Hand-over note: UV disinfection robot, after the visit to the hospital group

Their cleaners cannot disinfect every room between patients. They want a self-driving robot that goes to a room, treats it with UV-C light at 253.7 nm, and returns to charge. Staff start it at a screen while standing. They expect a middle-priced machine, and we plan 1,200 a year.

**What it must do**
- Treat a 30 m² room in 15 minutes, with light on all sides.
- Drive at 1.5 m/s, on 5° ramps, over 10 mm sills and 20 mm lift gaps.
- Run 5 hours of mixed duty on a charge; rated draw 300 W.
- Bear 50 kg on top of its base, lamp equipment counted in.
- Put the lamps out when a person comes near from any side. An emergency stop must stop wheels and lamps, and a power failure must stop the wheels, without relying on software.

**Limits**
- At most 620 mm wide and long and 1.5 m high; it must turn on the spot in an 800 mm aisle.
- At most 70 kg ready to run.
- Indoors, IP20, wiped daily. Vans reach −10 to 50 °C. Its own light must not spoil it.

**What it must fit**
- Their charging dock: two sprung contacts, centres 50 mm apart and 66 mm above the floor, pressing with 20 N each, 29.4 V at up to 10 A, with an infrared beacon above them.
- Network and USB sockets that can be reached from outside.

**Service**
- Lamps, battery and drive wheels are changed on site with hand tools.

**Our side**
We have an assembly hall and a small machine shop. Suppliers nearby offer castings, moulded and formed plastics, extrusions, sheet metal, machining, welding, printed parts, rubber, painting, plating and circuit boards.

# The design

## What the ward asks of the wheels

My mass budget is 56 kg, but adding up the pieces gives nearer 66 kg, so I size the drive for 66 kg, or 647 N.

- Ramp: 647 × sin 5° = 56 N, plus rolling drag.
- Speed: 1.5 m/s on a 160 mm wheel is 179 r/min.
- Sill: a 75 mm caster pushed against 10 mm from rest needs 0.93 of its load as thrust. A front pair carrying 168 N needs 156 N. The drive wheels, with 155 N on each, need 2 × 155 × 0.484 = 150 N.

## Light on every side, no bare glass

| Layout | Result |
|---|---|
| Open lamp tower | Light all round, but 533 mm quartz tubes stand where bed rails hit them |
| Two recessed bays | About 123° each; 114° of the room stays dark |
| **Four recessed bays** | 117° to 123° each; neighbours overlap by about 30° |

Each bay holds one 55 W twin-tube lamp. Polished aluminium lines it, because bare ABS yellows under UV-C. Four flat-bar uprights, 12 × 30 mm, join two 8 mm end plates and carry the lamps, their linings and the head. The ballasts stand between the bays.

If a third of a lamp's power leaves as UV-C, one bare lamp gives 18 / (π² × 4²) = 0.11 W/m² at 4 m, or about 100 J/m² in 15 minutes. That is an estimate to be measured.

## Keeping two drive wheels on an uneven floor

Two driven wheels on the middle line let the robot turn on the spot. Its corners sweep 768 mm. Four casters hold it level. With six rigid wheels, a dip under a drive wheel would leave it hanging, so each drive wheel slides on two 12 mm posts, 10 mm down and 12 mm up.

The spring gives 4.45 N/mm × 26 mm = 116 N. With the wheel's own 40 N, each tyre presses with about 155 N, and the casters take the other half of the weight. The bushes span 109 mm against the tyre's 42 mm overhang, so guide friction takes about 12%, and more when drive thrust also loads the bushes.

I choose hub motors. A geared motor inboard of the carrier would have only 162 − 80 = 82 mm before it met the battery, and on one side the inverter takes 54 mm of that.

| Drive axis | Needed | Available |
|---|---|---|
| Ramp, both wheels | 56 N + drag | 2 × 2.65 / 0.08 = 66 N rated |
| Grip per tyre, friction 0.5 | 59 N at motor peak | (155 − 26 guide friction) × 0.5 = about 64 N |
| Grip at full droop | 33 N rated | (111 − 16 guide friction) × 0.5 = about 47 N |
| Holding on 5° | 56 N | brakes, 2 × 4 / 0.08 = 100 N |

The brakes close without current. On the level they stop 66 kg at 1.5 m/s², in 0.74 m. Down a 5° ramp only 100 − 56 = 44 N is left, which takes 1.7 m, so a safe speed there has to be worked out.

## A base in three decks

A welded frame would need machining after welding to align the guide posts. Flat plates on turned posts get that accuracy from reamed holes.

- **Bottom deck:** battery low in the middle, inverter beside it, motor driver in front.
- **Middle deck:** computer, relays, fuses and control board.
- **Deck plate:** carries the column. At 50 kg each neck post brings 123 N, 75 mm inside its support; on a 100 mm strip of 4 mm plate that is 34 MPa.

The lidar stands in a dark waist and scans between 214 and 242 mm above the floor, where it meets furniture legs. On top of the column it would look over them. It sees about 220° forward. Two rear sonars cover the way back, four front sonars and a depth camera tilted up 20° cover the front, and two sensors watch for stairs. They see an edge only 72 mm before the front casters reach it, against a 0.74 m stop, so a second depth camera, above the touch panel and tilted down 35°, watches the floor further ahead. Its field, 58° high, begins about 0.55 m ahead of those casters, so the controller drives the first 0.55 m from rest at 0.3 m/s, from which the brakes stop it in 0.03 m. How surely it sees an edge is to be tested.

## Stopping without software

One stop-button contact drops the drive relay and the brakes. The other drops the lamp relay and the inverter's enable input. Four infrared domes, one for each side, sit in a loop that holds the lamp relay without the microcontroller.

Board plugs differ in series or number of ways wherever a swap could bypass this. The three sonar plugs are alike because they share one bus. Battery data and computer are also alike, but carry no supply.

Motor leads hang in loops for the suspension's travel. The trunk rises behind the reflectors, out of the light.

## Pieces at 1,200 a year

Injection moulding loses for the large covers: a steel mould for a shell nearly 0.9 m high has only 2,400 shells a year to pay for it. Vacuum forming needs cheap moulds, but asks for 3° draft, round corners and routed edges. The skirts curve only in plan, so they are bent from flat sheet.

| Pieces | Material | Process |
|---|---|---|
| Bottom plate | S235 steel, 4 mm | laser, reamed and tapped in a jig, powder coat |
| Middle and deck plates | 5052 aluminium, 4 mm | laser; the middle one also reamed and tapped |
| Foot and head plates | 6061 aluminium, 8 mm | laser, tapped in face and rim |
| Posts, bars, uprights | 6061 and 6063 aluminium | turned or sawn, tapped |
| Wheel carriers | 6061 aluminium | milled |
| Guide posts | hardened shaft steel | turned, ground |
| Battery tray, sensor brackets | DC01 steel | laser, bent, zinc plated |
| Bay linings | 5052 aluminium | cut, folded, polished |
| Skirts | ABS V0, 3 mm | routed, bent hot, painted |
| Other large covers | ABS V0, 3 mm | vacuum formed, routed, painted |

Polyurethane paint shields the ABS. The column shells are fixed at the foot and float at the head, because they grow more than the aluminium.

Wheels with motors and brakes, casters, battery, lamps, ballasts, inverter, computer and sensors are bought.

## Building it, and opening it again

The casters, slides and lower electronics go on the bottom plate first. The middle plate then meets the suspension springs before its posts; a light push lets its screws catch and draw it down. Wheels go in from below. The battery drawer, upper electronics, deck with its cover and bench-built column follow, then the remaining covers, and the lamps last.

- **Lamp:** leans out of its clip and lifts from its holder.
- **Battery:** remove the rear skirt and four screws, and the drawer slides out.
- **Wheel:** four screws and a plug, with the robot raised 140 mm, so that the 160 mm wheel passes under the skirt. Nobody should lift 66 kg by hand, so the service kit holds a toe jack, as only 30 mm is free under the skirt, and a stand that keeps the base from tipping.

## Check against the brief

| Target | Verdict |
|---|---|
| 620 mm plan, 1.5 m high | Met: 616 mm over screw heads, 1,335 mm |
| 800 mm aisle | Met: 768 mm |
| 70 kg | To be weighed: about 66 kg by the sum of the pieces, over my budget, and about 67 kg with the wheel wells |
| 30 m² in 15 min | To be tested; the hospital group has yet to name the dose it needs |
| 1.5 m/s | Not shown: it takes 179 of the motor's rated 180 r/min; to be tested on a low battery, with a faster winding if it falls short |
| 5° ramp | Met at 66 kg for short ramps, on peak torque; rated torque leaves only 10 N for drag, or 9 N at 67 kg, so long ramps are to be tested, and more drag than that calls for stronger motors |
| 10 mm sill | Missed from rest: casters need 156 N and drive wheels 150 N, against 117 N peak. Rolling, it should pass from about 0.2 m/s, so after a stop at a sill the controller backs off 100 mm, over floor just crossed, and takes a run; to be tested |
| 20 mm gap | Met: a caster sinks 1.4 mm |
| 50 kg on the base | Met by the deck plate, at 34 MPa against a yield of at least 160 MPa; above 77 kg in all, the ramp exceeds rated torque |
| 5 h mixed duty | To be tested: 1,024 Wh allows 205 W on average; at 300 W it lasts 3.4 h |
| 300 W | Not shown: ballasts at 220 V × 1.1 A = 242 W and electronics at about 36 W leave 22 W for losses and for any driving with the lamps lit. An inverter at 90% alone loses 27 W, so a more efficient one is needed |
| Stop and power failure | Met by the circuit; to be tested |
| Person near | One dome on each side, which leaves no gap only if each sees more than 90° across; angle and range to be tested |
| IP20 | Missed: vent slots are 6.5 mm wide, but the openings for drive wheels and casters underneath admit more than 12.5 mm. Wells over both must close these off from the electronics; their fit is to be checked, with 7 mm free between inverter and motor plug |
| −10 to 50 °C | Shells met: 1.5 mm of growth, 2 mm of room. The front and rear panels are screwed at both ends, with no room for their 1.1 mm, and would bow, so their lower screws need slots, as the 0.6 mm seam above leaves no room, and thin heads, flat underneath and let into the panel to clear the rim; they and the electronics are to be tested |
| Own light, daily wiping | Lined and painted; the life of the paint and of the bare polyethylene domes is to be tested |
| Dock, sockets, standing use | Met: contacts 50 mm apart at 66 mm, brakes' 100 N against the springs' 40 N, sockets at the rear, screen centred at 1,213 mm |
| Service on site | Met, but a wheel change needs the robot raised |
| Middle price | Not costed; suppliers' prices have to be gathered first |

The main weakness is height on a small base. On a 560 mm base, 82 N at the screen would tip the robot, so the base is 612 mm wide and long, nearly all that the 620 mm limit allows, with the casters 26 mm further out. I estimate that a push of 55 N at the screen then lifts a caster pair and 101 N tips the robot, on a lever of 190 mm instead of 164 mm. That is still a weak spot, and about 67 kg with the wheel wells leaves too little of the 70 kg for ballast. This must be tested before release, and if staff push with anything near 55 N, the screen has to sit lower.

I have yet to draw the wheel wells into the model below. How they clear the sliding carriers, the loops of the motor leads and the swivelling casters has to be worked out, and they hold up its release.

design.py (build123d, millimetres) builds the pieces and their assembly, and ends with product, the parts list, where each made piece names the folder of its shop programs. Its other words: bodies: what moves as one, the first standing still; joins: how the copies of a body hold; joints: a tree, each at 0 in the pose drawn; holds_by: the pair that keeps a setting, or hand, or load; stops: copies that meet at the end of a range; rolls: how it runs on the floor; springs: their two ends; cables: drawn only; order: each copy with the way it comes from, and how far; show: about six seconds of the product at work; along: threaded on before the wire is fixed; carries: the load of its use; yearly: how many are made in a year; spec: the ratings, loads, sizes and flows of such a product; drives: what moves each axis. Part 1 of 4:

FILE: design.py
"""Z is up, the robot drives toward -y. Covers and column pieces keep their heights above the floor."""
import functools
import math

from build123d import *


# ---- Base covers
BASE = 612
CORNER_R = 118
WALL = 3
DRAFT = 3
SKIRT_LOW, SKIRT_TOP = 30, 187
SEAM = 0.6
SWELL = 0.1  # room on the free side of a formed wall
SKIRT_SCREW_Z = (62, 156)
SONAR_Z, SONAR_D, SONAR_PITCH, SONAR_PAIR_X = 99, 16, 34, 90
REAR_SONAR_X, SKIRT_VENT, SKIRT_VENT_Z = 134, (34, 6.5), 142
EYE_W, EYE_LOW, EYE_CREASE, EYE_TOP, EYE_TILT = 110, 109, 134, 156, 20
EYE_WINDOW, EYE_Z, EYE_R = (80, 16), 124, 4
BEZEL_LAP = 8  # behind the skirt
CORE, CORE_Y, CORE_R, CORE_LIP = (420, 380), 40, 90, 18  # the waist's core
TRAY_SEAM_Y = -60  # with the rear skirt off, the tray behind this seam slides out and bares fuses, board and computer
DECK, DECK_LOW, DECK_TOP, DECK_EDGE_R = 604, 250, 320, 9
CONE_R, CONE_TOP, CONE_SLOPE, CONE_BLEND = 173, 371, 54, 30
NECK_R = 134
RING_R, RING_TOP = 171, 395
STOP_AT, STOP_HOLE, STOP_TRAVEL = (241, 0), 22.3, 4

# ---- Column covers
COLUMN_R, COLUMN_LOW = 172, 396
BORDER_R, LIP_R = 7, 164  # a shell's border rolls in to this radius
SHELL_Y, SHELL_SWEEP_Z, SHELL_SWEEP_R = 131.5, 525, 44  # its outline on the seam's plane
HORN_Z, HORN_R1, HORN_R2 = 1151, 173.5, 105.5
SHELL_TRIM = (4.5, 42, 1148)  # the routed line at the border's foot: inset, sweep's radius, horn's height
FASCIA_Y, FASCIA_SWELL = 124, 0.2
SWEEP_Z, SWEEP_R = 531, 54
ARCH_Z, ARCH_R1, ARCH_R2, ARCH_ANGLE = 1148, 166, 98, 30
SADDLE, SADDLE_R = 43, 181
LINER_R = LIP_R - 0.5
PLINTH_R, PLINTH_TOP, HOOD_SCREW_X = 52, 1256, 41  # vent plinth behind the panel
VENTS, VENT = (-24, -12, 0, 12, 24), (52, 6.5)
VENT_CAP_R, VENT_CAP_H, SPACER_D, SPACER_L = 62, 10, 8, 10
NOTCH_W, NOTCH_Y, NOTCH_R = 174, -81, 9
BAY_W, BAY_LOW, BAY_TOP, BAY_R = 127, 545, 1075, 5
RIM_W, RIM_END, RIM_R, RIM_T = 152, 14, 14, 1.5
TAPE_W, TAPE_T, TAPE_INSET = 10, 0.5, 6  # foam tape under each rim's long sides lets the ABS grow past the aluminium
SIDE_WINDOW, SIDE_WINDOW_Z, SIDE_WINDOW_R = (136, 552), 807, 14
SIDE_RIM_T, SIDE_RIM_W, SIDE_RIM_H, SIDE_RIM_ANGLE = 1, 8, 574, 58  # it shows 8 wide inside the window
FASCIA_SCREWS = [(x, z) for z in (BAY_LOW - 10, BAY_TOP + 10) for x in (-45, 45)]  # under the rim
SHELL_SCREW_ANGLE, FLOAT_HOLE = 12, 9  # the upper holes let the ABS grow 2 mm (40 K) on their shoulder screws
SHOULDER_D, SHOULDER_L, SHOULDER_HEAD, SHOULDER_THREAD = 5, 3.3, (13, 2.2), 6
TAB_ANGLE, TAB_H, TAB_Z = 14, 24, (435, 463)  # inside the shells' seams
DOME_D, DOME_HOLE, DOME_Z, SIDE_DOME_Z = 29, 20.5, 1120, 1110
PANEL, PANEL_Z, PANEL_FRONT = (184, 128), 1212, -137
PANEL_BACK, DISPLAY, VESA = -86, (152, 87), 75
HEAD_CAMERA, HEAD_CAMERA_Y, HEAD_TILT, HEIGHT = (82, 35, 44), -100, 35, 1335  # it looks down past the panel for stairs

# ---- Frame
PLATE_T = 4
FLOOR_TOP, MID_LOW = 36, 180
MID_TOP, DECK_PLATE_TOP = MID_LOW + PLATE_T, DECK_LOW + PLATE_T
DISC_T, FOOT_LOW, HEAD_LOW = 8, 406, 1139
FOOT_TOP, HEAD_TOP = FOOT_LOW + DISC_T, HEAD_LOW + DISC_T
POST_D, STAY_D, BAR, BAR_Y = 20, 12, 20, 70
GROMMET_HOLE, TRUNK, HEAD_TRUNK = 50, (48, 48), (60, 48)
MID_GROMMETS = [(0, -115), (116, 52), (-112, 78)]
BOSS_D, BOSS_PIN = 20, 10
DECK_GAP, STOP_ACCESS = 2, 40
CLEAR = {3: 3.4, 4: 4.5, 5: 5.5, 6: 6.6}
PITCH = {3: 0.5, 4: 0.7, 5: 0.8, 6: 1.0}
THREAD_DEPTH = {4: 12, 5: 14, 6: 16}
SUNK = 2.24  # head of ISO 10642, in diameters
CLINCH_HOLE = 4.2

# ---- Running gear
WHEEL_D, WHEEL_W, TRACK = 160, 45, 440
AXLE_Z, AXLE_D, AXLE_FLATS = WHEEL_D / 2, 16, 13
BRAKE_R, BRAKE_L = 43, 17  # the brake's housing on the wheel's outer side
WHEEL_SLOT, HUB_NOTCH, AXLE_NOTCH = (56, 166), (42, 92), (76, 52)  # a wheel drops out through these
GUIDE_X, GUIDE_Y, GUIDE_D, GUIDE_PLAY, GUIDE_EDGE = 178, 36, 12, 0.08, 0.3
SPIGOT_D, SPIGOT_L, SPIGOT_PLAY, GUIDE_WASHER = 9, 3.5, 0.03, (15, 5.3, 1.2)
# The bushes span 109 and the tyre overhangs them by 42: at a friction of 0.15 the guides take 12% of the load.
CARRIER, CARRIER_LOW = (32, 100, 110), 52
CARRIER_TOP = CARRIER_LOW + CARRIER[2]
CAP, CAP_GAP, CAP_SCREWS, CHANNEL_W, SADDLE_W = (32, 44, 10), 0.5, (18, 28), AXLE_D + 0.1, 48
BUSH_D, BUSH_L, BUFFER_D, BUFFER_L = 16, 20, 18, 6
DROOP, BUMP = CARRIER_LOW - FLOOR_TOP - BUFFER_L, MID_LOW - BUFFER_L - CARRIER_TOP
SPRING_D, SPRING_WIRE, SPRING_COILS, SPRING_FREE, SPRING_L = 24, 2.5, 9, 86, 60
POCKET_D, POCKET_DEPTH, SPRING_SEAT = SPRING_D + 1, SPRING_L - (MID_LOW - CARRIER_TOP), (18, 6)
CASTER_X, CASTER_Y, CASTER_D, CASTER_H, CASTER_TRAIL, CASTER_HOLE_R = 198, 234, 75, 95, 22, 62
CASTER_PLATE, CASTER_SCREWS = (74, 64, 3), (58, 48)
HAT_T, HAT_LEG, HAT_FOOT, HAT_SCREW_X = 4, 63, 88, 81.5
HAT_Y, HAT_SCREW_Y, HAT_TONGUE = (-6, 48), (2, 40), (55, 37, -34)  # from the caster's axis toward the robot's middle

# ---- Lamp units: x across the bay, y inward from the reflector's flanges
MIRROR_T, BAY_DEPTH, BAY_BACK_W, BAY_KNEE, BAY_FLANGE = 1, 52, 72, (56, 32), 72
MIRROR_LOW, MIRROR_TOP = 483, 1122
END_T, FLOOR_RISE, CEILING_DROP, SIDE_SILL_DROP = 2, 7, 21, 10
REACH, SIDE_REACH = FASCIA_Y - WALL, 150
LAMP_L, LAMP_TUBE, LAMP_PITCH, LAMP_Y, LAMP_Z = 533, 17, 20, 29, 510
LAMP_BASE, LAMP_PINS = (44, 24, 38), (-16.5, -5.5, 5.5, 16.5)  # 2G11
HOLDER_H, HOLDER_SCREW_X, CLIP_T = 24, 20, 0.6
HOLDER_LEAD = (24, 20)  # the lead enters near the holder's front, clear of the ballast bracket's edge
FLOOR_SCREW_Z, CLIP_Z, CEILING_SCREW_Z, MIRROR_SCREW_PITCH = 519, 1006, (1101, 1115), 141
UPRIGHT, UPRIGHT_SCREW_PITCH = (12, 30), 15
BALLAST, BALLAST_Z, BALLAST_SCREWS, BALLAST_EAR_T = (40, 28, 190), 610, 210, 1
STAND_W, STAND_R, STAND_TOE, STAND_SCREWS, STAND_ACCESS = 42, 103, 131, (116, 14), 12.5  # a ballast's bracket, out from the column's axis

# ---- Electrics
# Battery, tray and service panel are a drawer: with the rear skirt and the panel's four screws off, it slides out on the bottom plate.
BATTERY, BATTERY_Y = (160, 250, 130), 25
TRAY_T, TRAY_Y, TRAY_LIP, TRAY_PIN_Y, TRAY_MOUTH = 2, (-128, 294), 20, -116, 22
STRAP_X, STRAP_W, STRAP_T, STRAP_FOOT, STRAP_SCREW_Y, STUD_L = 40, 40, 2, 151, 141, 12
PAD, PAD_T, PAD_SQUEEZE = (36, 220, 3), 8, 2.6
BRACKET_T, EYE_BRACKET_W, EYE_BRACKET_SCREW_X = 3, 120, 53
DEPTH_CAMERA, DEPTH_SCREW_X, DEPTH_GAP = (90, 25, 25), 22.5, 1.5
SONAR_BOX, SONAR_BOX_Z, SONAR_BOX_SCREW_X = (80, 25, 42), 70, 48
SONAR_CASE, SONAR_CASE_Y, SONAR_CAN_L, SONAR_GAP = (54, 37, 11), 7.5, 6, 0.5
SONAR_SCREW_X, SONAR_SCREW_Y, HANGER_W, HANGER_T, HANGER_FOOT, HANGER_HOLE = 17, 18, 46, 2.5, 25, 15
FLOOR_EYES, FLOOR_EYE_D = [(88, -284), (-88, -284)], 12
SERVICE_Y, SERVICE_W, SERVICE_TOP, SERVICE_FOOT, SERVICE_FOOT_W, SERVICE_STUD_Y = 302, 208, 165, 46, 156, 264
SERVICE_Z, SWITCH_X, PORT_X = 130, -62, {"usb": -30, "net": 30, "charger": 62}
PORT_HOLE, PORT_SCREWS = 24, [(-9.5, 12), (9.5, -12)]  # D-series flange, seen from outside
RECEIVER_D, RECEIVER_L = 12, 26
SWITCH_HOLE, SWITCH_SCREW_Z = (18, 30), 21
SERVICE_WINDOW, CONTACT_WINDOW = (160, 54), (98, 24)
CONTACT, CONTACT_X, CONTACT_Z, CONTACT_SCREWS = (40, 16, 5), 25, 66, 26
INSULATOR, INSULATOR_SCREW_X, LUG_WINDOW = (136, 40, 8), 59, (11, 18)
BOARD, BOARD_CORNER, BOARD_AT, BOARD_HOLES, BOARD_LIFT = (110, 80, 1.6), 3, (85, -45), (100, 70), 8
BOARD_PLUGS = {"supply": (-39, 31), "stop": (-27, 31), "brakes": (-15, 31), "drive relay": (-3, 31), "lamp relay": (12, 31), "inverter": (26, 31), "battery": (38, 31),
               "computer": (-38, -31), "sonar": (-24, -31), "right sonar": (-9, -31), "left sonar": (6, -31), "dock": (20, -31), "domes": (34, -31)}
FAN, FAN_SCREWS, SCREEN_T, SPEAKER_AT = (60, 25), 50, 2, (-80, 60)
PANEL_BRACKET_W, PANEL_BRACKET_SCREWS = 150, [(-55, -66), (55, -66)]
EAR_T, PLUG_L = 2, 6
LUG_T, LUG_REACH, LUG_H, LOCK_T, WASHER_T = 0.8, 9, 13, 0.8, 0.5
FRAME_EARTH, COLUMN_EARTH, BAY_EARTH = (114, 98), (12, -26), (-26, 30)
P_CLIP_T, P_CLIP_EAR, LEAD_D, BUNDLE_D = 1.5, 8, 6, 10
LEAD_CLIPS, BUNDLE_CLIP_Z = [(104, -115), (-104, -115)], (660, 960)
X, Y, Z = Vector(1, 0, 0), Vector(0, 1, 0), Vector(0, 0, 1)
# Cased units: size, place, holes in the foot, sockets (place on the case, way out)
RELAY = [(-22, -11), (22, -11)], {"in": ((0, 16, 28), Y), "out": ((0, -16, 24), -Y), "coil": ((0, 0, 40), Z)}
UNITS = {
    "driver": ((140, 90, 31), (0, -176, FLOOR_TOP), [(x, y) for x in (-76, 76) for y in (-32, 32)],
               {"power": ((14, 36, 31), Z), "bus": ((-12, 36, 31), Z), "brakes": ((30, 36, 31), Z), -1: ((-52, 36, 31), Z), 1: ((52, 36, 31), Z)}),
    "inverter": ((54, 150, 90), (114, 0, FLOOR_TOP), [(x, y) for x in (-18, 18) for y in (-81, 81)],
                 {"in": ((10, 42, 90), Z), "out": ((-12, 56, 90), Z), "remote": ((14, 56, 90), Z), "earth": ((0, 75, 60), Y)}),
    **{f"floor sensor {k + 1}": ((20, 16, 22), (*at, FLOOR_TOP), [(-16, 0), (16, 0)], {"lead": ((0, 8, 14), Y)}) for k, at in enumerate(FLOOR_EYES)},
    "computer": ((120, 110, 44), (-88, -20, MID_TOP), [(x, y) for x in (-45, 45) for y in (-61, 61)],
                 {"depth": ((60, -42, 14), X), "lidar": ((60, -25, 14), X), "driver": ((60, -8, 14), X), "net": ((60, 25, 14), X), "usb": ((60, 42, 14), X),
                  "board": ((60, -34, 33), X), "panel": ((60, 8, 33), X), "power": ((-60, 30, 22), -X)}),
    "converter": ((64, 56, 32), (-118, 180, MID_TOP), [(-38, 0), (38, 0)], {"in": ((32, 18, 22), X), "computer": ((0, -28, 22), -Y), "head": ((18, -28, 22), -Y)}),
    "fuse block": ((124, 40, 38), (16, 198, MID_TOP), [(-68, -12), (68, -12)],
                   {"in": ((-54, -20, 28), -Y), "drive": ((-2, -20, 28), -Y), "board": ((28, -20, 28), -Y), "lamp": ((56, -20, 28), -Y), "converter": ((-62, 0, 22), -X)}),
    "drive relay": ((32, 32, 40), (14, 130, MID_TOP), *RELAY),
    "lamp relay": ((32, 32, 40), (72, 130, MID_TOP), *RELAY),
    "mains block": ((56, 24, 18), (0, 0, FOOT_TOP), [(-34, 0), (34, 0)],
                    {"in": ((0, 6, 18), Z), "earth": ((-20, -6, 18), Z), 0: ((-8, -6, 18), Z), 1: ((20, -6, 18), Z), 2: ((20, 6, 18), Z), 3: ((-20, 6, 18), Z)}),
    "head block": ((60, 28, 18), (0, 88, HEAD_TOP), [(-36, 0), (36, 0)],
                   {name: ((21 - 14 * (k % 4), 14 * (k // 4) - 7, 18), Z) for k, name in enumerate(("in", "power", "fan", "panel", 0, 1, 2, 3))}),
    "speaker": ((44, 44, 22), (*SPEAKER_AT, HEAD_TOP), [(-28, 0), (28, 0)], {"lead": ((0, -22, 12), -Y)}),
}
LIDAR_D, LIDAR_H, LIDAR_Y, LIDAR_HOLE, LIDAR_SCREWS = 64, 58, -196, 20, 38
LIDAR_PLUG = {"lead": ((0, 0, 0), -Z)}
UP, DOWN = (Align.CENTER, Align.CENTER, Align.MIN), (Align.CENTER, Align.CENTER, Align.MAX)


def tan(degrees):
    return math.tan(math.radians(degrees))


def polar(r, degrees):
    return r * math.cos(math.radians(degrees)), r * math.sin(math.radians(degrees))


def four(x, y):
    return [(x, -y), (x, y), (-x, y), (-x, -y)]


def facing(at, way):
    """A place whose z points along way."""
    return Plane(at, z_dir=way).location


def upright_at(at, way):
    """A place whose z points along the level way, and whose y points up."""
    return Plane(at, Z.cross(Vector(way)), way).location


def in_plan(place, x=0, y=0, z=0):
    at = (place * Pos(x, y, z)).position
    return at.X, at.Y


def feet(unit):
    """The screws of a cased unit, in plan."""
    _, (x, y, _), holes, _ = UNITS[unit]
    return [(x + u, y + v) for u, v in holes]


LOWER_POSTS, WAIST_POSTS, NECK_POSTS = four(125, 125), four(160, 95), four(85, 85)
COVER_STAYS, BOSSES, TRAY_SCREWS = four(140, 56), four(258, 120), [(236, -110), (-236, -110)]
CASTERS, GUIDES, SPRING_SEATS = four(CASTER_X, CASTER_Y), four(GUIDE_X, GUIDE_Y), [(GUIDE_X, 0), (-GUIDE_X, 0)]
BOARD_SCREWS = [(BOARD_AT[0] + x, BOARD_AT[1] + y) for x, y in four(BOARD_HOLES[0] / 2, BOARD_HOLES[1] / 2)]
HATS = [Location((x, y, FLOOR_TOP), (0, 0, 180 * (y > 0))) for x, y in CASTERS]
HAT_HOLES = [(s * HAT_SCREW_X, y) for s in (-1, 1) for y in HAT_SCREW_Y]
HAT_FEET = [in_plan(hat, *p) for hat in HATS for p in HAT_HOLES]
BARS = [Location((x, y, FLOOR_TOP), (0, 0, 180 * (x < 0))) for x, y in four(BASE / 2 - WALL - BAR / 2, BAR_Y)]
BARS += [Location((s * (SERVICE_W - BAR) / 2, SERVICE_Y - BRACKET_T - BAR / 2, FLOOR_TOP), (0, 0, 90)) for s in (1, -1)]  # beside the drawer
BAR_ENDS = [in_plan(b) for b in BARS]
SKIRT_SCREWS, DRAWER_SCREWS = [[b * Location((BAR / 2 + t, 0, z - FLOOR_TOP), (0, 90, 0)) for b in bars for z in SKIRT_SCREW_Z] for bars, t in ((BARS[:4], WALL), (BARS[4:], BRACKET_T))]
# The middle between a sonar's two faces, which stand just behind the skirt
CORNER_REACH = BASE / 2 - CORNER_R + polar(math.sqrt((CORNER_R - WALL - SONAR_GAP) ** 2 - ((SONAR_PITCH + SONAR_D) / 2) ** 2), 45)[0]
SONARS = [upright_at((s * x, end * y, SONAR_Z), (s * (x == y), end, 0))
          for x, y, end in ((SONAR_PAIR_X, BASE / 2 - WALL - SONAR_GAP, -1), (CORNER_REACH, CORNER_REACH, -1), (REAR_SONAR_X, BASE / 2 - WALL - SONAR_GAP, 1)) for s in (1, -1)]
SONAR_HOLES = [place * Pos(s * SONAR_PITCH / 2, 0) for place in SONARS for s in (-1, 1)]
SONAR_BACK, HANGER_TOP = -SONAR_CAN_L - SONAR_CASE[2], MID_LOW - SONAR_Z
HANGER_HOLES = [(s * 15, HANGER_TOP, SONAR_BACK - HANGER_FOOT + 9) for s in (-1, 1)]
HANGER_FEET = [in_plan(place, *p) for place in SONARS for p in HANGER_HOLES]
BEZEL_Y = -BASE / 2 + WALL + SWELL
EYE = Plane((0, BEZEL_Y + (EYE_Z - EYE_LOW) * tan(EYE_TILT), EYE_Z), X, (0, *polar(1, 180 - EYE_TILT)))
EYE_BACK = EYE.offset(-WALL - DEPTH_GAP - DEPTH_CAMERA[2])
EYE_KNEE = EYE_BACK.from_local_coords((0, -22, -BRACKET_T / 2))
EYE_BRACKET_SCREWS = [(x, EYE_KNEE.Y - 14) for x in (-EYE_BRACKET_SCREW_X, EYE_BRACKET_SCREW_X)]
BAYS = [Rot(0, 0, 90 * k) * Pos(0, -(SIDE_REACH if k % 2 else REACH), 0) for k in range(4)]
UPRIGHT_Y = BAY_DEPTH + UPRIGHT[1] / 2
UPRIGHT_SCREWS = [in_plan(b, 0, UPRIGHT_Y + s * UPRIGHT_SCREW_PITCH / 2) for b in BAYS for s in (-1, 1)]
STANDS = [Rot(0, 0, 90 * k - 135) for k in range(4)]  # between the bays, y outward
STAND_HOLES = [(s * STAND_SCREWS[1], STAND_SCREWS[0]) for s in (-1, 1)]
STAND_FEET = [in_plan(stand, *p) for stand in STANDS for p in STAND_HOLES]
COLUMN_EARTHS = [*[in_plan(b, *BAY_EARTH) for b in BAYS], COLUMN_EARTH]
HOOD_SCREWS = [(-HOOD_SCREW_X, 0), (HOOD_SCREW_X, 0)]
SHELL_ANGLES = [a + s * SHELL_SCREW_ANGLE for a in (0, 180) for s in (-1, 1)]
SHELL_SCREW_Z = (FOOT_LOW + DISC_T / 2, HEAD_LOW + DISC_T / 2)


# ---------------------------------------------------------------- Shared features
def tapped(size, depth=None):
    """A blind thread under each place, with its tap drill's point."""
    depth = depth or THREAD_DEPTH[size]
    core = (size - PITCH[size]) / 2
    Cylinder(size / 2, depth, align=DOWN, mode=Mode.SUBTRACT)
    Cylinder(core, depth + 3 * PITCH[size], align=DOWN, mode=Mode.SUBTRACT)
    with Locations(Location((0, 0, -depth - 3 * PITCH[size]), (180, 0, 0))):
        Cone(core, 0, core / tan(59), align=UP, mode=Mode.SUBTRACT)


def sunk(size, depth):
    """A countersunk clearance hole under each place."""
    CounterSinkHole(CLEAR[size] / 2, SUNK * size / 2, depth, counter_sink_angle=90)


def bored(d, depth):
    Cylinder(d / 2, 2 * depth, mode=Mode.SUBTRACT)


def pierce(d, places):
    with Locations(*places):
        Circle(d / 2, mode=Mode.SUBTRACT)


def plan(inset):
    """The skirt's outline from above."""
    with BuildSketch() as outline:
        RectangleRounded(BASE - 2 * inset, BASE - 2 * inset, CORNER_R - inset)
    return outline.sketch


def folded(line, t):
    """The section of sheet t thick along a middle line, with an inside radius of t."""
    with BuildSketch() as strip:
        with BuildLine():
            FilletPolyline(*line, radius=1.5 * t)
        trace(line_width=t)
    return strip.sketch


def turned(profile, blends=()):
    """A solid of revolution through (r, z); blends: (index of a corner, radius)."""
    with BuildPart() as body:
        with BuildSketch(Plane.XZ) as half:
            with BuildLine():
                Polyline(*profile, close=True)
            make_face()
            for k, r in blends:
                fillet(half.vertices().sort_by_distance(profile[k])[0], r)
        revolve(axis=Axis.Z)
    return body.part


def drafted(size, r, low, top, edge_r, y=0):
    """A block with round corners that narrows upward, its top edge rounded."""
    with BuildPart() as block:
        with BuildSketch(Plane.XY.offset(low)):
            with Locations((0, y)):
                RectangleRounded(*size, r)
        extrude(amount=top - low, taper=DRAFT)
        fillet(block.edges().group_by(Axis.Z)[-1], edge_r)
    return block.part


# ---------------------------------------------------------------- Base covers
EYE_MIDDLE, EYE_H = (EYE_LOW + EYE_TOP) / 2, EYE_TOP - EYE_LOW
BEZEL = (EYE_W + 2 * BEZEL_LAP, EYE_H + 2 * BEZEL_LAP)


def skirt_half(windows, sonar_holes):
    """A strip of sheet, bent hot round its two corners."""
    with BuildPart() as half:
        with BuildSketch(Plane.XY.offset(SKIRT_LOW)):
            add(plan(0))
            add(plan(WALL), mode=Mode.SUBTRACT)
        extrude(amount=SKIRT_TOP - SKIRT_LOW)
        split(bisect_by=Plane.XZ.offset(SEAM / 2), keep=Keep.TOP)
        extrude(Plane.XZ.offset(BASE / 2) * windows, WALL, dir=Y, mode=Mode.SUBTRACT)
        with Locations(*[p for p in SKIRT_SCREWS if p.position.Y < 0]):
            bored(CLEAR[4], 2 * WALL)
        with Locations(*sonar_holes):
            bored(SONAR_D, 3 * WALL)
    return half.part


def bezel_window():
    with BuildSketch() as window:
        with Locations((0, EYE_MIDDLE)):
            RectangleRounded(EYE_W, EYE_H, EYE_R)
    return window.sketch


def service_windows():
    """Openings for the service panel, the charging contacts and the cooling air."""
    with BuildSketch() as windows:
        with Locations((0, SERVICE_Z)):
            RectangleRounded(*SERVICE_WINDOW, 6)
        with Locations((0, CONTACT_Z)):
            RectangleRounded(*CONTACT_WINDOW, 4)
        with Locations((-REAR_SONAR_X, SKIRT_VENT_Z), (REAR_SONAR_X, SKIRT_VENT_Z)), GridLocations(2 * SKIRT_VENT[1], 0, 4, 1):
            SlotOverall(*SKIRT_VENT, rotation=90)
    return windows.sketch


FRONT_SONAR_HOLES, REAR_SONAR_HOLES = SONAR_HOLES[:8], [Rot(0, 0, 180) * place for place in SONAR_HOLES[8:]]


def make_front_skirt():
    return skirt_half(bezel_window(), FRONT_SONAR_HOLES)


def make_rear_skirt():
    return skirt_half(service_windows(), REAR_SONAR_HOLES)


def eye_recess(inset):
    """The V-shaped dent whose lower face tilts the depth camera upward."""
    depth, front = (EYE_CREASE - EYE_LOW) * tan(EYE_TILT), BEZEL_Y
    brow = math.degrees(math.atan(depth / (EYE_TOP - EYE_CREASE)))
    with BuildPart() as dent:
        with BuildSketch(Plane.YZ):
            Polygon((front - 4, EYE_LOW - 4 / tan(EYE_TILT)), (front + depth, EYE_CREASE), (front - 4, EYE_TOP + 4 / tan(brow)), align=None)
            if inset:
                offset(amount=inset)
        extrude(amount=EYE_W, both=True)
        with BuildSketch(Plane.XZ.offset(-front + 8)):
            with Locations((0, EYE_MIDDLE)):
                Rectangle(EYE_W + 2 * (8 * tan(30) + inset / polar(1, 30)[0]), 200)
        extrude(amount=-24, taper=30, mode=Mode.INTERSECT)
    return dent.part


def bezel_body(inset, past=0):
    """All that lies behind the bezel's face, past mm wider all round."""
    with BuildPart() as body:
        with Locations((0, BEZEL_Y + inset, EYE_MIDDLE)):
            Box(BEZEL[0] + 2 * past, 20, BEZEL[1] + 2 * past, align=(Align.CENTER, Align.MIN, Align.CENTER))
        add(eye_recess(inset), mode=Mode.SUBTRACT)
    return body.part


def eye_window():
    with BuildSketch(Plane.XZ.offset(BASE / 2)) as window:
        with Locations((0, EYE_Z)):
            SlotOverall(*EYE_WINDOW)
    return window.sketch


def make_camera_bezel():
    """Cemented behind the front skirt's window, and painted with it."""
    # a piece of its own, one wall behind the skirt's face
    with BuildPart() as bezel:
        add(bezel_body(0))
        add(bezel_body(WALL, 10), mode=Mode.SUBTRACT)
        extrude(eye_window(), 20, dir=Y, mode=Mode.SUBTRACT)
    return bezel.part


def tray_body(inset, reach=BASE + 20):
    """The waist's floor and raised core as a solid."""
    floor = SKIRT_TOP - inset
    grow = 2 * inset * (tan(DRAFT) - 1)
    with BuildPart() as body:
        with Locations((0, 0, floor)):
            Box(reach, reach, 10 - inset, align=DOWN)
        add(drafted((CORE[0] + grow, CORE[1] + grow), CORE_R + grow / 2, floor, DECK_LOW - 1 - inset, 7 - inset, CORE_Y))
        fillet([e for e in body.edges().filter_by_position(Axis.Z, floor - 0.1, floor + 0.1) if e.length < reach - 1], 3 + inset)
    return body.part


def tray_windows():
    with BuildSketch() as windows:
        with Locations((0, CORE_Y)):
            RectangleRounded(CORE[0] - 2 * CORE_LIP, CORE[1] - 2 * CORE_LIP, CORE_R - CORE_LIP)
        with Locations((0, LIDAR_Y)):
            Circle(LIDAR_D / 2 + 1)
    return windows.sketch


def tray_side(end, past=0):
    """All that lies in front of the waist tray's seam (end = -1) or behind it (1), and past mm more."""
    return Pos(0, TRAY_SEAM_Y + end * (SEAM / 2 - past + BASE / 2)) * Rectangle(2 * BASE, BASE)


def waist_tray(end):
    outline = plan(WALL + 0.5) & tray_side(end)
    with BuildPart() as tray:
        add(tray_body(0))
        add(tray_body(WALL, BASE + 40), mode=Mode.SUBTRACT)
        extrude(outline, DECK_TOP, dir=Z, mode=Mode.INTERSECT)
        extrude(tray_windows(), DECK_TOP, dir=Z, mode=Mode.SUBTRACT)
        with Locations(*[(x, y, SKIRT_TOP) for x, y in TRAY_SCREWS]):
            bored(CLEAR[4], 2 * WALL)
    return tray.part


def make_front_waist_tray():
    return waist_tray(-1)


def make_rear_waist_tray():
    """It lies shut in by middle plate, deck plate, front tray and skirt."""
    return waist_tray(1)


def deck_body(inset, past=0):
    """The deck with the cone under the column, as a solid."""
    size, flat, top = DECK + 2 * (past * tan(DRAFT) - inset), DECK_TOP - inset, CONE_TOP - inset
    r = CONE_R - inset * tan(CONE_SLOPE / 2)
    toe = r + (top - flat) / tan(CONE_SLOPE)
    with BuildPart() as body:
        add(drafted((size, size), CORNER_R - (DECK - size) / 2, DECK_LOW - past, flat, DECK_EDGE_R - inset))
        add(turned([(0, flat - 5), (toe + 30, flat - 5), (toe + 30, flat), (toe, flat), (r, top), (0, top)], [(3, CONE_BLEND + inset), (4, 6 - inset)]))
    return body.part


def make_deck_cover():
    with BuildPart() as cover:
        add(deck_body(0))
        add(deck_body(WALL, 10), mode=Mode.SUBTRACT)
        with BuildSketch():
            Circle(NECK_R)
            with Locations(STOP_AT):
                Circle(STOP_HOLE / 2)  # 22 mm control-gear hole
            with Locations(*COVER_STAYS):
                Circle(CLEAR[4] / 2)
        extrude(amount=COLUMN_LOW, mode=Mode.SUBTRACT)
    return cover.part


def ring_body(inset, past=0):
    r, low, top = RING_R - inset, CONE_TOP + inset, RING_TOP + past
    return turned([(0, low), (r - (RING_TOP - low) * tan(DRAFT), low), (r + past * tan(DRAFT), top), (0, top)], [(1, 4 - inset)])


def make_column_ring():
    with BuildPart() as ring:
        add(ring_body(0))
        add(ring_body(WALL, 10), mode=Mode.SUBTRACT)
        with BuildSketch():
            Circle(NECK_R)
            with Locations(*COVER_STAYS):
                Circle(CLEAR[4] / 2)
        extrude(amount=COLUMN_LOW, mode=Mode.SUBTRACT)
    return ring.part


def make_cover_boss():
    """Bonded under the deck; its pin stands in the deck plate."""
    top = DECK_TOP - WALL - DECK_PLATE_TOP
    return turned([(0, -PLATE_T), (BOSS_PIN / 2 - 1, -PLATE_T), (BOSS_PIN / 2, 1 - PLATE_T), (BOSS_PIN / 2, 0), (BOSS_D / 2, 0), (BOSS_D / 2, top), (0, top)])


# ---------------------------------------------------------------- Column covers
def arch(y, z, r1, r2):
    """Half of an arch that springs upright from (y, z): its knee, and the centre of its crown."""
    knee = Vector(y - r1, z) + Vector(polar(r1, ARCH_ANGLE))
    return knee, knee - Vector(polar(r2, ARCH_ANGLE))


def shell_outline(inset, r, horn_z):
    """A white shell from the side, in (y, z): the sweep of radius r at its foot, the flank and the horn."""
    y, r1, r2, low = SHELL_Y - inset, HORN_R1 - inset, HORN_R2 - inset, COLUMN_LOW - 30 - inset
    knee, crown = arch(y, horn_z, r1, r2)
    foot, tip, wide = Vector(y + r, SHELL_SWEEP_Z - r), crown + Y * r2, COLUMN_R + 24
    with BuildSketch() as outline:
        with BuildLine():
            RadiusArc(foot, (y, SHELL_SWEEP_Z), r)
            Line((y, SHELL_SWEEP_Z), (y, horn_z))
            RadiusArc((y, horn_z), knee, -r1)
            RadiusArc(knee, tip, -r2)
            mirror(about=Plane.YZ)
            Line(tip, (-tip.X, tip.Y))
            Polyline(foot, (wide, foot.Y), (wide, low), (-wide, low), (-wide, foot.Y), (-foot.X, foot.Y))
        make_face()
    return Plane.YZ * outline.sketch


def shell_body(inset):
    """A half round that narrows to the shell's outline with draft, its border rolled."""
    with BuildPart() as body:
        Cylinder(COLUMN_R - inset, HEIGHT, align=UP, rotation=(0, 0, 180))
        extrude(shell_outline(inset, SHELL_SWEEP_R + inset, HORN_Z), COLUMN_R + 10, dir=X, taper=DRAFT, mode=Mode.INTERSECT)
        skin = body.faces().filter_by(GeomType.CYLINDER).sort_by(SortBy.AREA)[-1]
        fillet([e for e in skin.edges() if e.center().Z > COLUMN_LOW and e.center().X > 1], BORDER_R - inset)
    return body.part


def shell_windows():
    with BuildSketch(Plane.YZ) as windows:
        with Locations((0, SIDE_WINDOW_Z)):
            RectangleRounded(*SIDE_WINDOW, SIDE_WINDOW_R)
        with Locations((0, SIDE_DOME_Z)):
            Circle(DOME_HOLE / 2)
    return windows.sketch


SHELL_SCREWS, FLOAT_SCREWS = [[facing((*polar(r, a), z), (*polar(1, a), 0)) for a in SHELL_ANGLES] for r, z in zip((COLUMN_R, COLUMN_R - WALL), SHELL_SCREW_Z)]


def make_column_shell():
    with BuildPart() as shell:
        Cylinder(LIP_R + WALL, HEIGHT, align=UP, rotation=(0, 0, 180))
        extrude(shell_outline(*SHELL_TRIM), COLUMN_R, dir=X, mode=Mode.INTERSECT)
        add(shell_body(0))
        add(shell_body(WALL), mode=Mode.SUBTRACT)
        Cylinder(LIP_R, HEIGHT, align=UP, rotation=(0, 0, 180), mode=Mode.SUBTRACT)
        split(bisect_by=Plane.YZ.offset(SEAM / 2), keep=Keep.TOP)
        split(bisect_by=Plane.XY.offset(COLUMN_LOW), keep=Keep.TOP)
        extrude(shell_windows(), COLUMN_R + 10, dir=X, mode=Mode.SUBTRACT)
        for d, places in ((CLEAR[4], SHELL_SCREWS[:2]), (FLOAT_HOLE, FLOAT_SCREWS[:2])):
            with Locations(*places):
                bored(d, 2 * WALL)
    return shell.part


SIDE_RIM_R = COLUMN_R - WALL - TAPE_T
SIDE_RIM_WINDOW = (SIDE_WINDOW[0] - 2 * SIDE_RIM_W, SIDE_WINDOW[1] - 2 * SIDE_RIM_W, SIDE_WINDOW_R - SIDE_RIM_W)


def make_side_rim():
    """Lines a shell round its window: it keeps the lamp's light off the cut edges, and stiffens the strips beside them."""
    with BuildPart() as rim:
        with BuildSketch(Plane.XZ.rotated((0, 0, -SIDE_RIM_ANGLE / 2))):
            with Locations((SIDE_RIM_R, 0)):
                Rectangle(SIDE_RIM_T, SIDE_RIM_H, align=(Align.MAX, Align.CENTER))
        revolve(axis=Axis.Z, revolution_arc=SIDE_RIM_ANGLE)
        with BuildSketch(Plane.YZ):
            RectangleRounded(*SIDE_RIM_WINDOW)
        extrude(amount=COLUMN_R, mode=Mode.SUBTRACT)
    return rim.part


def make_seam_tab():
    """Half of it is bonded inside one shell and half lies under the other; two of them keep a seam flush."""
    with BuildPart() as tab:
        with BuildSketch(Plane.XZ):
            with Locations((COLUMN_R - WALL, 0)):
                Rectangle(WALL, TAB_H, align=(Align.MAX, Align.CENTER))
        revolve(axis=Axis.Z, revolution_arc=TAB_ANGLE)
    return tab.part


FASCIA_HALF = math.floor(math.sqrt(LINER_R**2 - FASCIA_Y**2) + 0.1)
FASCIA_TOP = ARCH_Z - SEAM / 2


def fascia_foot():
    """Points (x, z) where the fascia's sweep meets the inside of the shells, from the middle out."""
    ys = [math.sqrt(LINER_R**2 - x * x) for x in (0, 52, 84, 101)]
    return [(math.sqrt(LINER_R**2 - y * y), SWEEP_Z - math.sqrt(SWEEP_R**2 - (FASCIA_Y + SWEEP_R - y) ** 2)) for y in ys] + [(FASCIA_HALF, SWEEP_Z)]


def fascia_outline():
    foot = fascia_foot()
    with BuildSketch() as outline:
        with BuildLine():
            arc = TangentArc(foot[0], foot[1], tangent=X)
            for point in foot[2:-1]:
                arc = TangentArc(arc @ 1, point, tangent=arc % 1)
            arc = TangentArc(arc @ 1, foot[-1], tangent=arc % 1)
            Polyline(foot[-1], (FASCIA_HALF, FASCIA_TOP), (0, FASCIA_TOP), foot[0])
        make_face()
        mirror(about=Plane.YZ)
    return outline.sketch


def fascia_body(inset, half_width):
    """All that lies behind the fascia's face."""
    r, y, back = SWEEP_R + inset, -FASCIA_Y + inset, 16 - FASCIA_Y + inset
    lip = Vector(-FASCIA_Y - SWEEP_R, SWEEP_Z) + Vector(polar(r, -80))
    with BuildPart() as body:
        with BuildSketch(Plane.YZ):
            with BuildLine():
                RadiusArc((y, SWEEP_Z), lip, r)
                Polyline(lip, (lip.X, lip.Y - 12 + inset / 2), (back, lip.Y - 16), (back, ARCH_Z + 14 + inset), (y, ARCH_Z + 12 + inset), (y, SWEEP_Z))
            make_face()
        extrude(amount=half_width, both=True)
    return body.part


def fascia_windows():
    with BuildSketch(Plane.XZ) as windows:
        with Locations((0, (BAY_LOW + BAY_TOP) / 2)):
            RectangleRounded(BAY_W + 1, BAY_TOP - BAY_LOW + 1, BAY_R + 0.5)
        with Locations((0, DOME_Z)):
            Circle(DOME_HOLE / 2)
    return windows.sketch


def make_fascia():
    """Front and rear alike."""
    with BuildPart() as fascia:
        add(fascia_body(0, FASCIA_HALF + 10))
        add(fascia_body(WALL, FASCIA_HALF + 20), mode=Mode.SUBTRACT)
        extrude(Plane.XZ * fascia_outline(), COLUMN_R + 10, dir=-Y, mode=Mode.INTERSECT)
        extrude(fascia_windows(), COLUMN_R, dir=-Y, mode=Mode.SUBTRACT)
        with Locations(*[facing((x, -FASCIA_Y, z), -Y) for x, z in FASCIA_SCREWS]):
            sunk(3, 2 * WALL)
    return fascia.part


def hood_point(x, s):
    """The hood's outside at x; s runs from -1 at its front edge over the ridge to 1. The arch sinks to a saddle."""
    crown = arch(FASCIA_Y, ARCH_Z, ARCH_R1, ARCH_R2)[1]
    first, second = ARCH_R1 * math.radians(ARCH_ANGLE), ARCH_R2 * math.radians(90 - ARCH_ANGLE)
    run = (1 - abs(s)) * (first + second + crown.X)
    if run < first:
        p = Vector(FASCIA_Y - ARCH_R1, ARCH_Z) + Vector(polar(ARCH_R1, math.degrees(run / ARCH_R1)))
    else:
        p = crown + Vector(polar(ARCH_R2, ARCH_ANGLE + math.degrees(min(run - first, second) / ARCH_R2))) - X * max(run - first - second, 0)
    sink = SADDLE / (crown.Y + ARCH_R2 - ARCH_Z) * polar(1, 90 * min(math.hypot(x, p.X) / SADDLE_R, 1))[0] ** 2
    return Vector(x, math.copysign(p.X, s), ARCH_Z + (p.Y - ARCH_Z) * (1 - sink))


def hood_section(x, inset):
    points = []
    for k in range(-12, 13):
        across = (hood_point(x, k / 12 + 0.001) - hood_point(x, k / 12 - 0.001)).normalized()
        normal = (hood_point(x + 1, k / 12) - hood_point(x - 1, k / 12)).cross(across).normalized()
        points.append(hood_point(x, k / 12) - X.cross(across) * inset / math.hypot(normal.Y, normal.Z))
    a, b, drop = points[0], points[-1], 10 + inset
    foot = [b, b + Vector(0, drop * tan(DRAFT), -drop), a + Vector(0, -drop * tan(DRAFT), -drop), a]
    return Face(Wire([Edge.make_spline(points, parameters=list(range(25))), *(Edge.make_line(p, q) for p, q in zip(foot, foot[1:]))]))


@functools.cache
def hood_body(inset):
    r, top = PLINTH_R - inset * tan(35), PLINTH_TOP - inset
    with BuildPart() as body:
        loft([hood_section(x, inset) for x in range(-180, 181, 20)])
        add(turned([(0, top - 40), (r + 40 * tan(20), top - 40), (r, top), (0, top)], [(2, 5 - inset)]))
        fillet(body.edges(Select.NEW).filter_by(GeomType.BSPLINE), 3 + inset)
    return body.part


def hood_outline():
    """From above: inside the shells, with a notch for the touch panel."""
    with BuildSketch() as outline:
        Circle(LINER_R)
        with Locations((0, NOTCH_Y - 50)):
            RectangleRounded(NOTCH_W, 100, NOTCH_R, mode=Mode.SUBTRACT)
    return outline.sketch


def hood_vents():
    with BuildSketch() as vents:
        with Locations(*[(x, 0) for x in VENTS]):
            SlotOverall(*VENT, rotation=90)
    return vents.sketch


def make_hood():
    with BuildPart() as hood:
        add(hood_body(0))
        add(hood_body(WALL), mode=Mode.SUBTRACT)
        extrude(Plane.XY.offset(ARCH_Z + SEAM / 2) * hood_outline(), HEIGHT - ARCH_Z, dir=Z, mode=Mode.INTERSECT)
        extrude(Plane.XY.offset(PLINTH_TOP) * hood_vents(), 2 * WALL, both=True, mode=Mode.SUBTRACT)
        with Locations(*[(x, y, PLINTH_TOP) for x, y in HOOD_SCREWS]):
            bored(CLEAR[4], 2 * WALL)
    return hood.part


def vent_cap_body(inset, past=0):
    r = VENT_CAP_R - inset
    return turned([(0, -VENT_CAP_H - past), (r + past * tan(DRAFT), -VENT_CAP_H - past), (r - (VENT_CAP_H - inset) * tan(DRAFT), -inset), (0, -inset)], [(2, 6 - inset)])


def make_vent_cap():
    """Roofs the vents, so that what is sprayed or spilt drips off outside their plinth; z = 0 is its top."""
    with BuildPart() as cap:
        add(vent_cap_body(0))
        add(vent_cap_body(WALL, 10), mode=Mode.SUBTRACT)
        with Locations(*HOOD_SCREWS):
            bored(CLEAR[4], 2 * WALL)
    return cap.part


def make_spacer():
    return sleeve(SPACER_D, 4.3, SPACER_L)


def make_bay_rim():
    with BuildPart() as rim:
        with BuildSketch():
            RectangleRounded(RIM_W, BAY_TOP - BAY_LOW + 2 * RIM_END, RIM_R)
            RectangleRounded(BAY_W, BAY_TOP - BAY_LOW, BAY_R, mode=Mode.SUBTRACT)
        extrude(amount=RIM_T)
    return rim.part


def make_rim_tape():
    with BuildPart() as tape:
        Box(TAPE_W, BAY_TOP - BAY_LOW, TAPE_T, align=UP)
    return tape.part


# ---------------------------------------------------------------- Frame
MID_UNITS = ("computer", "converter", "fuse block", "drive relay", "lamp relay")
LIDAR_FEET = [(x, LIDAR_Y + y) for x, y in four(LIDAR_SCREWS / 2, LIDAR_SCREWS / 2)]
MID_FEET = [p for unit in MID_UNITS for p in feet(unit)]
FLOOR_FEET = [p for unit in ("driver", "inverter", "floor sensor 1", "floor sensor 2") for p in feet(unit)]
BOTTOM_THREADS = HAT_FEET + FLOOR_FEET + EYE_BRACKET_SCREWS + [(0, TRAY_PIN_Y), FRAME_EARTH]
MID_THREADS = TRAY_SCREWS + MID_FEET + LEAD_CLIPS + HANGER_FEET + SPRING_SEATS
FOOT_THREADS = feet("mains block") + COLUMN_EARTHS + STAND_FEET


def make_bottom_plate():
    with BuildPart() as plate:
        with BuildSketch():
            add(plan(WALL + 1))
            pierce(2 * CASTER_HOLE_R, CASTERS)
            pierce(FLOOR_EYE_D, FLOOR_EYES)
            with Locations((-TRACK / 2, 0), (TRACK / 2, 0)):
                RectangleRounded(*WHEEL_SLOT, 6, mode=Mode.SUBTRACT)
            with Locations((-TRACK / 2 - HUB_NOTCH[0] / 2, 0), (TRACK / 2 + HUB_NOTCH[0] / 2, 0)):
                RectangleRounded(*HUB_NOTCH, 6, mode=Mode.SUBTRACT)
            with Locations((-GUIDE_X - 4, 0), (GUIDE_X + 4, 0)):
                RectangleRounded(*AXLE_NOTCH, 6, mode=Mode.SUBTRACT)
            pierce(CLEAR[6], LOWER_POSTS)
            pierce(SPIGOT_D, GUIDES)  # H7
            pierce(CLEAR[5], BAR_ENDS)
            pierce(4, BOTTOM_THREADS)
        extrude(amount=PLATE_T)
    return plate.part


def make_middle_plate():
    with BuildPart() as plate:
        with BuildSketch():
            add(plan(WALL + 1))
            pierce(GROMMET_HOLE, MID_GROMMETS)
            pierce(LIDAR_HOLE, [(0, LIDAR_Y)])
            pierce(CLEAR[4], LIDAR_FEET)
            pierce(CLEAR[6], LOWER_POSTS + WAIST_POSTS)
            pierce(SPIGOT_D, GUIDES)  # H7
            pierce(CLINCH_HOLE, BOARD_SCREWS)
            pierce(4, MID_THREADS)
        extrude(amount=PLATE_T)
        with Locations(*[(x, y, PLATE_T) for x, y in BAR_ENDS]):
            sunk(5, PLATE_T)
    return plate.part


def make_deck_plate():
    with BuildPart() as plate:
        with BuildSketch():
            RectangleRounded(DECK - 2 * (WALL + DECK_GAP), DECK - 2 * (WALL + DECK_GAP), CORNER_R - WALL - DECK_GAP)
            pierce(GROMMET_HOLE, [TRUNK])
            pierce(STOP_ACCESS, [STOP_AT])  # for the stop switch's nut and terminals
            pierce(BOSS_PIN + 1.5, BOSSES)
            pierce(CLEAR[6], WAIST_POSTS + NECK_POSTS)
            pierce(CLEAR[4], COVER_STAYS)
        extrude(amount=PLATE_T)
    return plate.part


def rim_threads():
    with Locations(*[facing((*polar(COLUMN_R - WALL, a), DISC_T / 2), (*polar(1, a), 0)) for a in SHELL_ANGLES]):
        tapped(4)


def make_foot_plate():
    with BuildPart() as plate:
        with BuildSketch():
            Circle(COLUMN_R - WALL)
            pierce(GROMMET_HOLE, [TRUNK, (-TRUNK[0], -TRUNK[1])])
            pierce(CLEAR[6], NECK_POSTS)
            pierce(CLEAR[5], UPRIGHT_SCREWS)
            pierce(4, FOOT_THREADS)
        extrude(amount=DISC_T)
        rim_threads()
    return plate.part


def make_head_plate():
    with BuildPart() as plate:
        with BuildSketch():
            Circle(COLUMN_R - WALL)
            Rectangle(2 * COLUMN_R, 2 * REACH - 2, mode=Mode.INTERSECT)
            Circle(FAN[0] / 2 - 2, mode=Mode.SUBTRACT)
            pierce(GROMMET_HOLE, [HEAD_TRUNK])
            pierce(CLEAR[5], UPRIGHT_SCREWS)
            pierce(CLEAR[4], HOOD_SCREWS)
            pierce(4, four(FAN_SCREWS / 2, FAN_SCREWS / 2) + feet("head block") + feet("speaker") + PANEL_BRACKET_SCREWS)
        extrude(amount=DISC_T)
        rim_threads()
    return plate.part


POSTS = {"lower": (POST_D, MID_LOW - FLOOR_TOP, 6), "waist": (POST_D, DECK_LOW - MID_TOP, 6), "neck": (POST_D, FOOT_LOW - DECK_PLATE_TOP, 6),
         "cover": (STAY_D, CONE_TOP - WALL - DECK_PLATE_TOP, 4), "hood": (STAY_D, PLINTH_TOP - WALL - HEAD_TOP, 4)}
POST_CHAMFER = 0.5


def post(d, length, thread):
    with BuildPart() as rod:
        Cylinder(d / 2, length, align=UP)
        chamfer(rod.edges().filter_by(GeomType.CIRCLE), POST_CHAMFER)
        with Locations(facing((0, 0, length), Z), facing((0, 0, 0), -Z)):
            tapped(thread)
    return rod.part


def make_lower_post():
    return post(*POSTS["lower"])


def make_waist_post():
    return post(*POSTS["waist"])


def make_neck_post():
    return post(*POSTS["neck"])


def make_cover_stay():
    return post(*POSTS["cover"])


def make_hood_stay():
    return post(*POSTS["hood"])


def make_side_bar():
    """Joins the plates, and takes the screws of the skirts or of the drawer."""
    with BuildPart() as bar:
        Box(BAR, BAR, MID_LOW - FLOOR_TOP, align=UP)
        with Locations(facing((0, 0, MID_LOW - FLOOR_TOP), Z), facing((0, 0, 0), -Z)):
            tapped(5)
        with Locations(*[facing((0, 0, z - FLOOR_TOP), X) for z in SKIRT_SCREW_Z]):
            bored(4, BAR)
    return bar.part


# ---------------------------------------------------------------- Running gear
HAT_RISE = CASTER_H - FLOOR_TOP
HAT_LINE = [(s * x, z) for s, half in ((-1, 1), (1, -1)) for x, z in
            [(HAT_FOOT, HAT_T / 2), (HAT_LEG + HAT_T / 2, HAT_T / 2), (HAT_LEG + HAT_T / 2, HAT_RISE + HAT_T / 2)][::half]]


def make_caster_bracket():
    """A hat whose top reaches out into the skirt's corner."""
    root, end, reach = HAT_TONGUE
    with BuildPart() as hat:
        extrude(Plane.XZ.offset(-HAT_Y[0]) * folded(HAT_LINE, HAT_T), HAT_Y[1] - HAT_Y[0], dir=Y)
        with BuildSketch(Plane.XY.offset(HAT_RISE)):
            Polygon((-root, HAT_Y[0]), (-end, reach), (end, reach), (root, HAT_Y[0]), align=None)
        extrude(amount=HAT_T)
        with Locations(*HAT_HOLES):
            bored(CLEAR[4], CASTER_H)
        with GridLocations(*CASTER_SCREWS, 2, 2):
            bored(CLEAR[6], CASTER_H)
    return hat.part


CHANNEL_Z = CARRIER_TOP - AXLE_Z - AXLE_FLATS / 2
SEAT_Z = CHANNEL_Z + AXLE_FLATS - CAP_GAP
LEAD_IN, CAP_THREAD = 0.5, 16

def make_wheel_carrier():
    """Fitted with its channel downward. One flat of the axle bears in the channel; the cap bears on the other and stays clear of the seat."""
    with BuildPart() as carrier:
        with BuildSketch():
            Rectangle(*CARRIER[:2])
            pierce(BUSH_D, [(0, -GUIDE_Y), (0, GUIDE_Y)])  # H7
        extrude(amount=CARRIER[2])
        Cylinder(POCKET_D / 2, POCKET_DEPTH, align=UP, mode=Mode.SUBTRACT)
        chamfer([e for e in carrier.edges().filter_by(GeomType.CIRCLE) if e.is_closed and abs(e.arc_center.Z - POCKET_DEPTH) > 1], LEAD_IN)
        for width, z in ((SADDLE_W, SEAT_Z), (CHANNEL_W, CHANNEL_Z)):
            with Locations((0, 0, z)):
                Box(CARRIER[0], width, CARRIER[2], align=UP, mode=Mode.SUBTRACT)
        chamfer([e for e in carrier.edges().filter_by(Axis.X).filter_by_position(Axis.Z, SEAT_Z - 0.1, SEAT_Z + 0.1) if abs(e.center().Y) < AXLE_D], LEAD_IN)
        with Locations((0, 0, SEAT_Z)), GridLocations(*CAP_SCREWS, 2, 2):
            tapped(5, CAP_THREAD)
    return carrier.part


def make_axle_cap():
    with BuildPart() as cap:
        with BuildSketch():
            RectangleRounded(*CAP[:2], 3)
            pierce(CLEAR[5], four(CAP_SCREWS[0] / 2, CAP_SCREWS[1] / 2))
        extrude(amount=CAP[2])
    return cap.part


def make_guide_post():
    """The carrier's bushes run on its ground length; its spigots stand in reamed holes of both plates."""
    run, spigot, length, c = (GUIDE_D - GUIDE_PLAY) / 2, (SPIGOT_D - SPIGOT_PLAY) / 2, MID_LOW - FLOOR_TOP, POST_CHAMFER
    end = [(0, -SPIGOT_L), (spigot - c, -SPIGOT_L), (spigot, c - SPIGOT_L), (spigot, 0), (run - GUIDE_EDGE, 0), (run, GUIDE_EDGE)]
    with BuildPart() as guide:
        add(turned(end + [(r, length - z) for r, z in end[::-1]]))
        with Locations(facing((0, 0, length + SPIGOT_L), Z), facing((0, 0, -SPIGOT_L), -Z)):
            tapped(5)
    return guide.part


def make_spring_seat():
    """Centres the spring's upper end under the middle plate."""
    r, h = SPRING_SEAT[0] / 2, SPRING_SEAT[1]
    return turned([(CLEAR[4] / 2, 0), (r, 0), (r, h - 1.5), (r - 1.5, h), (CLEAR[4] / 2, h)])


def sleeve(outer, bore, length):
    with BuildPart() as tube:
        with BuildSketch():
            Circle(outer / 2)
            Circle(bore / 2, mode=Mode.SUBTRACT)
        extrude(amount=length)
    return tube.part


def make_spring():
    return sleeve(SPRING_D, SPRING_D - 2 * SPRING_WIRE, SPRING_L)


def make_guide_bush():
    return sleeve(BUSH_D + 0.04, GUIDE_D, BUSH_L)  # s7 in the carrier's H7; the mandrel that presses it in sizes its bore


def make_guide_washer():
    return sleeve(*GUIDE_WASHER)


def make_buffer():
    return sleeve(BUFFER_D, GUIDE_D - 0.4, BUFFER_L)


# The hub motor lies about z, its axle toward -z.
AXLE_END, AXLE_SHOULDER = GUIDE_X - CARRIER[0] / 2 - TRACK / 2, GUIDE_X + CARRIER[0] / 2 - TRACK / 2
HUB_R, HUB_HALF, MAGNET_R, STACK_HALF, HUB_BEARINGS = 66, 21, 55, 9, (-20, 8)
HUB_END, LINING_T, BRAKE_GAP, AXLE_BOX = HUB_HALF + BRAKE_L, 1.5, 0.2, (14, 16, 13)
MOTOR_PLUG = {"lead": ((0, AXLE_BOX[1] / 2, AXLE_END - 1 - AXLE_BOX[2] / 2), Y)}


def make_hub_axle():
    """The leads of windings, encoder and brake come through it to the socket on its end."""
    with BuildPart() as axle:
        add(turned([(0, AXLE_END - 1), (6, AXLE_END - 1), (6, AXLE_END), (AXLE_D / 2, AXLE_END), (AXLE_D / 2, AXLE_SHOULDER), (8.5, AXLE_SHOULDER), (8.5, -10), (10, -10), (10, 8), (8.5, 8),
                    (8.5, HUB_END - 3), (0, HUB_END - 3)]))
        with Locations(*[(0, s * (AXLE_FLATS / 2 + 2), AXLE_SHOULDER) for s in (-1, 1)]):
            Box(20, 4, CARRIER[0], align=DOWN, mode=Mode.SUBTRACT)
        with Locations((0, 0, AXLE_END - 1)):
            Box(*AXLE_BOX, align=DOWN)
        sockets(MOTOR_PLUG)
    return axle.part


def make_brake_magnet():
    """Coil, springs and armature, fixed on the axle. It is drawn released; without current the springs press the armature on the lining."""
    return sleeve(2 * BRAKE_R - 8, 17, BRAKE_L - 3 - LINING_T - BRAKE_GAP)


def make_brake_lining():
    return sleeve(2 * BRAKE_R - 8, 56, LINING_T)


def make_hub_stator():
    """Spider and 27 wound teeth."""
    with BuildPart() as stator:
        add(turned([(10, -2), (34, -2), (34, -STACK_HALF), (40, -STACK_HALF), (40, STACK_HALF), (34, STACK_HALF), (34, 2), (10, 2)]))
        with PolarLocations(46.5, 27):
            Box(15.5, 7.5, 2 * STACK_HALF + 6)
    return stator.part


def make_hub_encoder():
    with BuildPart() as encoder:
        add(turned([(10, 2), (30, 2), (30, 6), (10, 6)]))
    return encoder.part


def make_hub_rotor():
    """Rim, magnet ring, both side covers and the brake's housing."""
    with BuildPart() as rotor:
        add(turned([(9, -HUB_HALF - 1), (24, -HUB_HALF - 1), (28, -HUB_HALF), (HUB_R, -HUB_HALF), (HUB_R, HUB_HALF), (BRAKE_R, HUB_HALF), (BRAKE_R, HUB_END - 2), (BRAKE_R - 2, HUB_END),
                    (0, HUB_END), (0, HUB_END - 2.5), (BRAKE_R - 3, HUB_END - 2.5), (BRAKE_R - 3, HUB_HALF), (15, HUB_HALF),
                    (15, 18), (17.5, 18), (17.5, 8), (22, 8), (22, 17), (60, 17), (60, STACK_HALF), (MAGNET_R, STACK_HALF), (MAGNET_R, -STACK_HALF), (60, -STACK_HALF),
                    (60, -17), (22, -17), (22, -10), (17.5, -10), (17.5, -20), (15, -20), (15, -20.5), (9, -20.5)]))
    return rotor.part


def make_hub_inner_ring():
    return sleeve(25.9, 17, 10)  # 6003-2RS


def make_hub_outer_ring():
    return sleeve(35, 26, 10)


def make_tyre():
    r, w = WHEEL_D / 2, WHEEL_W / 2
    grooves = [p for z in (-8, 8) for p in ((r, z - 1.5), (r - 2, z - 1), (r - 2, z + 1), (r, z + 1.5))]
    return turned([(HUB_R, -w), (r, -w), *grooves, (r, w), (HUB_R, w)], [(1, 6), (10, 6)])


def make_caster_plate():
    low = CASTER_H - CASTER_PLATE[2]
    with BuildPart() as plate:
        with BuildSketch(Plane.XY.offset(low)):
            RectangleRounded(*CASTER_PLATE[:2], 6)
            pierce(CLEAR[6], four(CASTER_SCREWS[0] / 2, CASTER_SCREWS[1] / 2))
        extrude(amount=CASTER_PLATE[2])
        add(turned([(0, low), (25, low), (25, low - 5), (6, low - 5), (6, low - 11), (12, low - 11), (12, low - 14), (0, low - 14)]))
    return plate.part


def make_caster_fork():
    crown = CASTER_H - CASTER_PLATE[2] - 5.05
    with BuildPart() as fork:
        with BuildSketch(Plane.YZ):
            Polygon((-16, crown), (-16, crown - 8), (CASTER_TRAIL - 7, CASTER_D / 2 - 5), (CASTER_TRAIL + 8.5, CASTER_D / 2), (20, crown), align=None)
            with Locations((CASTER_TRAIL, CASTER_D / 2)):
                Circle(9)
        extrude(amount=19, both=True)
        Box(32, 100, crown - 5.9, align=UP, mode=Mode.SUBTRACT)
        with Locations((0, 0, crown)):
            Cylinder(25, 5.9, align=DOWN)
            bored(12.1, 10)
        with Locations(facing((0, CASTER_TRAIL, CASTER_D / 2), X)):
            Cylinder(4, 42)
    return fork.part


def make_caster_wheel():
    r = CASTER_D / 2
    return turned([(4.05, -15.9), (9, -15.9), (9, -9), (r - 9, -9), (r - 8, -14), (r, -14), (r, 14), (r - 8, 14), (r - 9, 9), (9, 9), (9, 15.9), (4.05, 15.9)], [(5, 4), (6, 4)])


# ---------------------------------------------------------------- Lamp bays
BACK_Y, SIDE_LIP_R = BAY_DEPTH - MIRROR_T, SIDE_RIM_R - SIDE_RIM_T - 1
